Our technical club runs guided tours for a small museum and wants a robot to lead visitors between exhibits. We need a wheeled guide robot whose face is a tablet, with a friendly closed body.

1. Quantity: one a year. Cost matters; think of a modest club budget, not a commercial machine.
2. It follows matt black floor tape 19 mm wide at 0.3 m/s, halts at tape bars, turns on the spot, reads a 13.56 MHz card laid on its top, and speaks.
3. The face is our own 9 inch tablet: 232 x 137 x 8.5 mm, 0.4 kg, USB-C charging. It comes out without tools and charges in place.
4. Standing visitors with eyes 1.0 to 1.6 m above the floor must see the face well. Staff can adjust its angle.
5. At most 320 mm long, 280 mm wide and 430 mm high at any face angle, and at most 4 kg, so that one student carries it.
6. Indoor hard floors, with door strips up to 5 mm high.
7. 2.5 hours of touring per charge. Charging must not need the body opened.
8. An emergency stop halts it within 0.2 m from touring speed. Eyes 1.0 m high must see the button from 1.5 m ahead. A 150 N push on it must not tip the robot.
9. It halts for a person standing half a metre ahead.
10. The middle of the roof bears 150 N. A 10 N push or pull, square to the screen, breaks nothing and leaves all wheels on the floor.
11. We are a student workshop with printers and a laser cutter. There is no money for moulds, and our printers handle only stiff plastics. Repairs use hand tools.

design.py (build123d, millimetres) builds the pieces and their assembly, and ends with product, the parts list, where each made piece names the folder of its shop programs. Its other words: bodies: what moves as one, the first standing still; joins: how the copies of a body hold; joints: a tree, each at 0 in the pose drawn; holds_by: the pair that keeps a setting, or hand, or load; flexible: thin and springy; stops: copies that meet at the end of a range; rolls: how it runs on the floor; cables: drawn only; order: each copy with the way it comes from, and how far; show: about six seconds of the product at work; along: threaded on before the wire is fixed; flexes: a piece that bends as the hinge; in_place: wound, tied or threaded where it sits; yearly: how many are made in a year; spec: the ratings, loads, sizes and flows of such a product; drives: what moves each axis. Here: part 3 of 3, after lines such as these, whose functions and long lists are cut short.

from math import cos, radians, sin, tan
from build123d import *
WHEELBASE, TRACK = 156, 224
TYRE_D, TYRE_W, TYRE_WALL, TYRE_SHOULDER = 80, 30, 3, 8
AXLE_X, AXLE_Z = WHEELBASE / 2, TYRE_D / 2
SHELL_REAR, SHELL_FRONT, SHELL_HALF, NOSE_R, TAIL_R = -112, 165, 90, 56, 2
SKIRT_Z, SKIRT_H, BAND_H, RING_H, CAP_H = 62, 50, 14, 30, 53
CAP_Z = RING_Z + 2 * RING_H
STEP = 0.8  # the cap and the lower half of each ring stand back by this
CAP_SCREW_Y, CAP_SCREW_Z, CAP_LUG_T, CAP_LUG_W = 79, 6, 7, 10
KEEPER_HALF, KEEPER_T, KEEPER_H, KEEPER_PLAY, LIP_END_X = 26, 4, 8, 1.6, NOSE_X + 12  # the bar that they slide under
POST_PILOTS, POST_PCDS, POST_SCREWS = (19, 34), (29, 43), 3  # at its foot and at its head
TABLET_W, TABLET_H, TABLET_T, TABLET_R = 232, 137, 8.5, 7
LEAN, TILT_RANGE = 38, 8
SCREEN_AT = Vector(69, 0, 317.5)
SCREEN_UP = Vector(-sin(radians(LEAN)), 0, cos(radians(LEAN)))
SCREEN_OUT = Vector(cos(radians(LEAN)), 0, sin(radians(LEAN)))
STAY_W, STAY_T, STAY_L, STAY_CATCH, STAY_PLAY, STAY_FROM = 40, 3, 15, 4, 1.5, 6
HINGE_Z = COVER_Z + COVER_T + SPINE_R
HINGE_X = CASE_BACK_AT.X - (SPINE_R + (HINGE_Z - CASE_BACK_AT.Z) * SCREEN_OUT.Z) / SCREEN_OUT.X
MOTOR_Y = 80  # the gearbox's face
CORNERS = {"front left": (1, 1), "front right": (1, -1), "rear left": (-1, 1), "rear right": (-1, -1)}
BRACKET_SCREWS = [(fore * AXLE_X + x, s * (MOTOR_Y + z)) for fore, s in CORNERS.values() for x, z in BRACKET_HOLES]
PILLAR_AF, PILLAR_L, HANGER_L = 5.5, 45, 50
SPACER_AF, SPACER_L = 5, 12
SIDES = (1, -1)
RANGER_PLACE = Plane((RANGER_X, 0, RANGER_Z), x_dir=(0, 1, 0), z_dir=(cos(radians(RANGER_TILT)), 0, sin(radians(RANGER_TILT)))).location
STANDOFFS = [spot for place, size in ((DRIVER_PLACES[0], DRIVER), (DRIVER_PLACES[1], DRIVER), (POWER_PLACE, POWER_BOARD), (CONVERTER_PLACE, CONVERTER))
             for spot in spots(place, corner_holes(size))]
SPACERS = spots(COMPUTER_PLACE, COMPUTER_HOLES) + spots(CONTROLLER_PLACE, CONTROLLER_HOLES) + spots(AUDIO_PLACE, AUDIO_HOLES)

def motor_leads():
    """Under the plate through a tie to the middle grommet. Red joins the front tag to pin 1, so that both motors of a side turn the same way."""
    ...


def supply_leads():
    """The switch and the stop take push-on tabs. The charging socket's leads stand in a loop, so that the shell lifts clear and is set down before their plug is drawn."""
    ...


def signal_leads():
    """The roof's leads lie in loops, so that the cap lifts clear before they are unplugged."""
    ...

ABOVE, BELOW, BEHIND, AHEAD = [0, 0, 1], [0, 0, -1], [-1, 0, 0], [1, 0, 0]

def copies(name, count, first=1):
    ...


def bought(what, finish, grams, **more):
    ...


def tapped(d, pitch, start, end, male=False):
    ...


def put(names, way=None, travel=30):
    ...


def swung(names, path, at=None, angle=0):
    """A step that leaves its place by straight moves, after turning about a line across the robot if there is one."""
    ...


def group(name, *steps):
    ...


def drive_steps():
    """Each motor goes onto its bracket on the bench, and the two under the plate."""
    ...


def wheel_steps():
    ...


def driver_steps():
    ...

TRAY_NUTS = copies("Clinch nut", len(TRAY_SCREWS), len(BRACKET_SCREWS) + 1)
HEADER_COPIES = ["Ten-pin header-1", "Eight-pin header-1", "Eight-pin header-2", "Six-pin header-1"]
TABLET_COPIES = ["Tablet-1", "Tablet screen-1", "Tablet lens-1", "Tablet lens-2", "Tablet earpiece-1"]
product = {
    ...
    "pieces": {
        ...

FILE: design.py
        "Sensor pillar": bought("aluminium hexagon pillar M3 x 50", "black anodised aluminium", 2.6, material="aluminium 6061-T6", threads=[tapped(3, 0.5, (0, 0, 0), (0, 0, HANGER_L))]),
        "Spacer": bought("nylon hexagon spacer M2.5 x 12, tapped through", "white plastic", 0.2, material="PA6", threads=[tapped(2.5, 0.45, (0, 0, 0), (0, 0, SPACER_L))]),
        "Insert": {"bought": "INSERT M3x5"}, "Standoff": {"bought": "STANDOFF M3x10"}, "Clinch nut": {"bought": "CLINCH M3"}, "Socket nut": {"bought": "ISO4035 M8x1"},
        # Motor, bracket, set and wheel screws go in with medium thread locker
        "Motor screw": {"bought": "ISO7045 M3x5"}, "Set screw": {"bought": "ISO4026 M3x4"},
        **{name: {"bought": "TAPPING 2.9x9.5"} for name in ("Reader screw", "Range sensor screw")},
        "Wheel screw": {"bought": "ISO7380 M4x10", "finish": "#0b57c2 paint"},
        **{name: {"bought": "ISO7045 M3x6"} for name in ("Skirt screw", "Bracket screw", "Board screw")},
        **{name: {"bought": "ISO7045 M3x8"} for name in ("Cap screw", "Pillar screw", "Deck screw", "Sink screw", "Tray screw", "Post screw")},
        **{name: {"bought": "ISO4762 M2.5x8"} for name in ("Spacer screw", "Module screw")},
    },
    "bodies": {
        "frame": ["Chassis plate-1"],
        **{f"{name} wheel": [f"{piece}-{k}" for piece in ("Gearmotor shaft", "Hex coupling", "Rim", "Tyre", "Tyre foam", "Wheel screw")] + copies("Set screw", 2, 2 * k - 1)
           for k, name in enumerate(CORNERS, 1)},
        "face": ["Tablet case-1", *TABLET_COPIES],
    },
    "joins": [
        *[[name, host, "press"] for name, host in zip(copies("Insert", 16), ["Front skirt-1"] * 4 + ["Rear skirt-1"] * 4 + ["Upper ring-1"] * 2 + ["Stop post-1"] * 6)],
        *[[name, "Chassis plate-1", "press"] for name in copies("Standoff", len(STANDOFFS)) + TRAY_NUTS],
        *[[name, f"Motor bracket-{k // 4 + 1}", "press"] for k, name in enumerate(copies("Clinch nut", len(BRACKET_SCREWS)))],
        ["Rear skirt-1", "Front skirt-1", "snap"], ["Band-1", "Front skirt-1", "glue"], ["Band-1", "Rear skirt-1", "glue"],
        ["Lower ring-1", "Band-1", "glue"], ["Upper ring-1", "Lower ring-1", "glue"],
        *[[f"Tyre-{k}", f"Rim-{k}", "press"] for k in range(1, 5)],
        *[[f"Bridge chip-{k}", f"Driver board-{k}", "solder"] for k in (1, 2)],
        *[[name, "Computer-1", "solder"] for name in (*copies("Computer USB socket", 2), "Computer LAN socket-1")], ["Controller USB socket-1", "Controller-1", "solder"],
        *[[name, host, how] for name in HEADER_COPIES for host, how in (("Shield-1", "solder"), ("Controller-1", "press"))],
        *[[f"USB-A plug-{k}", f"Computer USB socket-{k}", "press"] for k in (1, 2)],
        ["USB-B plug-1", "Controller USB socket-1", "press"], ["USB-C plug-1", "Computer-1", "press"], ["Battery plug-1", "Battery-1", "press"],
        # The strap closes by hook and loop and the ties by their ratchets
        *[[name, "Chassis plate-1", "tie"] for name in copies("Cable tie", 2)],
        ["Battery strap-1", "Battery-1", "tie"], ["Battery strap-1", "Chassis plate-1", "tie"], ["Main switch-1", "Rear skirt-1", "snap"],
        ["Speaker-1", "Roof cap-1", "glue"], ["Microphone-1", "Roof cap-1", "glue"],
        # One half of each pad sticks to the roof and one to the cover; they part when the tablet is pulled off
        *[[name, host, "glue"] for name in copies("Hook-and-loop pad", 2) for host in ("Roof cap-1", "Folded cover-1")],
        *[[name, "Folded cover-1", "press"] for name in copies("Tilt clip", 2)],
        ["Cover spine-1", "Folded cover-1", "glue"], ["Cover spine-1", "Tablet case-1", "glue"], ["Tablet-1", "Tablet case-1", "snap"],
        *[[name, "Tablet-1", "glue"] for name in TABLET_COPIES[1:]],
    ],
    "joints": [
        *[{"name": name, "type": "hinge", "on": "frame", "moves": f"{name} wheel", "at": [fore * AXLE_X, s * MOTOR_Y, AXLE_Z], "axis": [0, 1, 0]} for name, (fore, s) in CORNERS.items()],
        # The prop sets one angle, where the tablet's weight keeps it; a hand can tip it forward on the spine until the stay catches, and slide up the clips to hold it
        {"name": "tablet tilt", "type": "hinge", "on": "frame", "moves": "face", "at": [HINGE_X, 0, HINGE_Z], "axis": [0, 1, 0], "range": [0, TILT_RANGE],
         "flexes": "Cover spine-1", "holds_by": "hand"},
    ],
    "stops": [{"joint": "tablet tilt", "at": angle, "between": ["Tablet case-1", "Folded cover-1"]} for angle in (0, TILT_RANGE)],
    # Rated torque and speed are the gearmotor's own at 12 V. The peak is at the driver's current limit, 1.8 A; behind the bridge on 11.1 V it runs free at 230 rpm
    "drives": [{"joint": name, "by": [f"Gearmotor-{k}", f"Gearmotor shaft-{k}"], "rated": 0.2, "peak": 0.4, "speed": 1800, "brake": False} for k, name in enumerate(CORNERS, 1)],
    "rolls": {"along": [1, 0, 0], "wheels": [[name, f"Tyre-{k}"] for k, name in enumerate(CORNERS, 1)]},
    # Rails
    #   11.1 V, 10 A: battery plug plus > 10 A fuse > main switch > the emergency stop's first contact > power board; minus > power board, where all grounds and the chassis meet. 1.3 mm2 leads.
    #   11.1 V, 4 A each: power board > left and right driver board. 0.75 mm2 leads.   11.1 V, 2 A: power board > converter.
    #   11.1 V, 50 mA: 0.2 A resettable fuse on the power board > shield > the emergency stop's second contact > shield > the coils of the four brake relays on the drivers.
    #   5 V, 5 A: converter > computer by USB-C; its supercapacitors keep this rail up for 20 s without input.   5 V, 0.5 A each: computer > controller, and computer > audio module, by USB.
    #   5 V, 80 mA: shield > sensor board.   5 V, 20 mA: shield > range sensor.   3.3 V, 30 mA: shield > card reader.
    #   12.6 V, 2 A from a constant-current charger: charging socket > 3 A fuse and blocking diode on the power board > the switch's battery side > 10 A fuse > the pack's protection board.
    #   Each kind of two-pole lead has its own series of plug: supply JST VH (10 A), motor Molex Micro-Fit 3.0 (5 A), charger JST XA (3 A), the stop's second contact JST XH (3 A).
    # Loads and inputs
    #   Each gearmotor has one L298 channel, shunt, current limiter and brake relay of its side's driver, by two 0.5 mm2 leads through the middle grommet.
    #   The limiter chops the channel at 1.8 A, in a stall and in a reversal alike. The motor has no friction brake and no encoder: at a halt the bridge shorts its winding.
    #   Left driver: D5 (PWM), D2, D4; right driver: D6 (PWM), D7, D8; eight-core cables from the shield through the deck's slot, which feed the relays and bring back each motor's current.
    #   Two converters on the shield (A4 and A5) read the four currents, the stop's second contact and, by a four-core cable from the power board, the pack's and the charger's voltage.
    #   Floor sensors: A0 to A3, six-core cable through the front grommet. Range sensor: A4 and A5, four-core cable beside it. Card reader: D9 to D13, seven-core cable.
    #   The controller keeps to 0.3 m/s and halts for anything within 0.6 m ahead, and when any one motor takes 1.2 A for 1 s, or 0.7 A on the straight (a jam, or tyres that slip).
    #   It parks and has the computer shut down below 10.2 V, and stands still while the charger is plugged in.
    #   Emergency stop: its first contact cuts the supply of every load; its second drops the relays, which take each motor off its bridge and short it through 1 ohm.
    #   The controller reads that and waits for a resume command; the computer saves the tour and shuts down on the converter's hold-up.
    #   Speaker and microphone: the audio module. The tablet has its own cell and a radio link, and is charged in its case.
    "cables": [*motor_leads(), *supply_leads(), *signal_leads()],
    "order": [
        put("Chassis plate-1"), put(copies("Standoff", len(STANDOFFS)) + TRAY_NUTS, BELOW, 15), put(copies("Grommet", 2), ABOVE, 10),
        put(copies("Pillar", 6), ABOVE), put(copies("Pillar screw", 6), BELOW), put(copies("Sensor pillar", 4), BELOW), put(copies("Pillar screw", 4, 7), ABOVE),
        *drive_steps(), *wheel_steps(),
        put("Sensor board-1", BELOW), put(copies("Board screw", 4, 17), BELOW),
        group("range sensor", put("Range sensor holder-1"), put("Range sensor-1", Plane(RANGER_PLACE).z_dir, 15), put(copies("Range sensor screw", 2), Plane(RANGER_PLACE).z_dir, 15)),
        put("@range sensor", BELOW), put(copies("Range sensor screw", 2, 3), ABOVE),
        put("Battery tray-1", ABOVE), put(copies("Tray screw", 2), ABOVE), {"put": copies("Cable tie", 2), "in_place": "threaded"},
        *driver_steps(), put(["Power board-1", "Converter-1"], ABOVE, 50), put(copies("Board screw", 16), ABOVE, 50),
        group("shield", put("Shield-1"), put(HEADER_COPIES, BELOW, 15)),
        group("deck", put("Deck-1"), put(copies("Spacer", len(SPACERS)), ABOVE), put(copies("Spacer screw", len(SPACERS)), BELOW),
              put(["Computer-1", *copies("Computer USB socket", 2), "Computer LAN socket-1"], ABOVE), put(["Controller-1", "Controller USB socket-1"], ABOVE),
              put("Audio module-1", ABOVE), put(copies("Module screw", len(SPACERS)), ABOVE), put("@shield", ABOVE),
              put([*copies("USB-A plug", 2), "USB-B plug-1"], [0, -1, 0], 15), put("USB-C plug-1", BEHIND, 15)),
        put("@deck", ABOVE), put("Fuse holder-1", ABOVE), put(copies("Deck screw", 6), ABOVE, 40),
        put("Battery-1", ABOVE, 60), {"put": ["Battery strap-1"], "in_place": "threaded"}, put("Battery plug-1", [0, 1, 0], 10),
        # The tiers are glued up on the chassis, which sets their holes; they then make one cover that lifts off when its screws are out from below
        group("front skirt", put("Front skirt-1"), put(copies("Insert", 4), BELOW, 20)), put("@front skirt", ABOVE, 110),
        group("rear skirt", put("Rear skirt-1"), put(copies("Insert", 4, 5), BELOW, 20),
              put(["Main switch-1", "Main switch rocker-1"], BEHIND), put("Charging socket-1", BEHIND), put("Socket nut-1", AHEAD, 15)),
        put("@rear skirt", BEHIND, 140), put(copies("Skirt screw", 8), BELOW, 60), put("Band-1", ABOVE, 60), put("Lower ring-1", ABOVE, 50),
        group("upper ring", put("Upper ring-1"), put(copies("Insert", 2, 9), BEHIND, 15)), put("@upper ring", ABOVE),
        group("post", put("Stop post-1"), put(copies("Insert", POST_SCREWS, 11), BELOW, 15), put(copies("Insert", POST_SCREWS, 11 + POST_SCREWS), ABOVE, 15)),
        group("stop", put("Stop collar-1"), put(["Emergency stop-1", "Emergency stop button-1"], ABOVE, 42), put("Stop ring nut-1", BELOW, 50)),
        group("roof", put("Roof cap-1"), put("Speaker-1", AHEAD, 8), put("Microphone-1", BELOW), put("@post", ABOVE), put(copies("Post screw", POST_SCREWS), BELOW, 60),
              put("@stop", ABOVE, 42), put(copies("Post screw", POST_SCREWS, 1 + POST_SCREWS), ABOVE), put("Card reader-1", BELOW, 45), put(copies("Reader screw", 4), BELOW, 45)),
        # The roof is hooked in at the front with its tail raised, and let down
        swung("@roof", [(KEEPER_T + 2, 0, 0), (0, 0, 40)], (SHELL_FRONT - STEP, 0, CAP_Z + 2 * CAP_SCREW_Z), 3),
        put(copies("Cap screw", 2), BEHIND), put(copies("Hook-and-loop pad", 2), ABOVE),
        group("folio", put("Folded cover-1"), put("Cover spine-1", AHEAD), *[put(f"Tilt clip-{k}", [0, s, 0]) for k, s in enumerate(SIDES, 1)], swung("Tablet case-1", [SCREEN_UP * -(STAY_CATCH + STAY_PLAY), SCREEN_OUT * 30])),
        put("@folio", ABOVE), swung(TABLET_COPIES, [SCREEN_UP * 2, SCREEN_OUT * 30], SCREEN_AT - SCREEN_UP * TABLET_H / 2, 5),
    ],
    "show": [{"move": {"roll": 400}, "seconds": 2}, {"light": True, "seconds": 0.8}, {"move": {"tablet tilt": TILT_RANGE}, "seconds": 0.6},
             {"move": {"tablet tilt": 0}, "seconds": 0.6}, {"move": {"roll": 0}, "seconds": 2}],
    "spec": {"size": [None, TRACK + TYRE_W, 375], "grams": 3400,
             "volts": 11.1, "watts": 18, "run_hours": 2.5,
             "loads": [{"on": "Emergency stop button-1", "newtons": 150, "way": BELOW}, {"on": "Roof cap-1", "newtons": 150, "way": BELOW, "at": [0, 0, CAP_Z + CAP_H]},
                       {"on": "Tablet screen-1", "newtons": 10, "way": list(-SCREEN_OUT)},
                       {"on": "Tablet case-1", "newtons": 10, "way": list(SCREEN_OUT), "at": list(SCREEN_AT + SCREEN_UP * TABLET_H / 2)}, *[{"joint": name, "newton_metres": 0.4} for name in CORNERS]]},
}
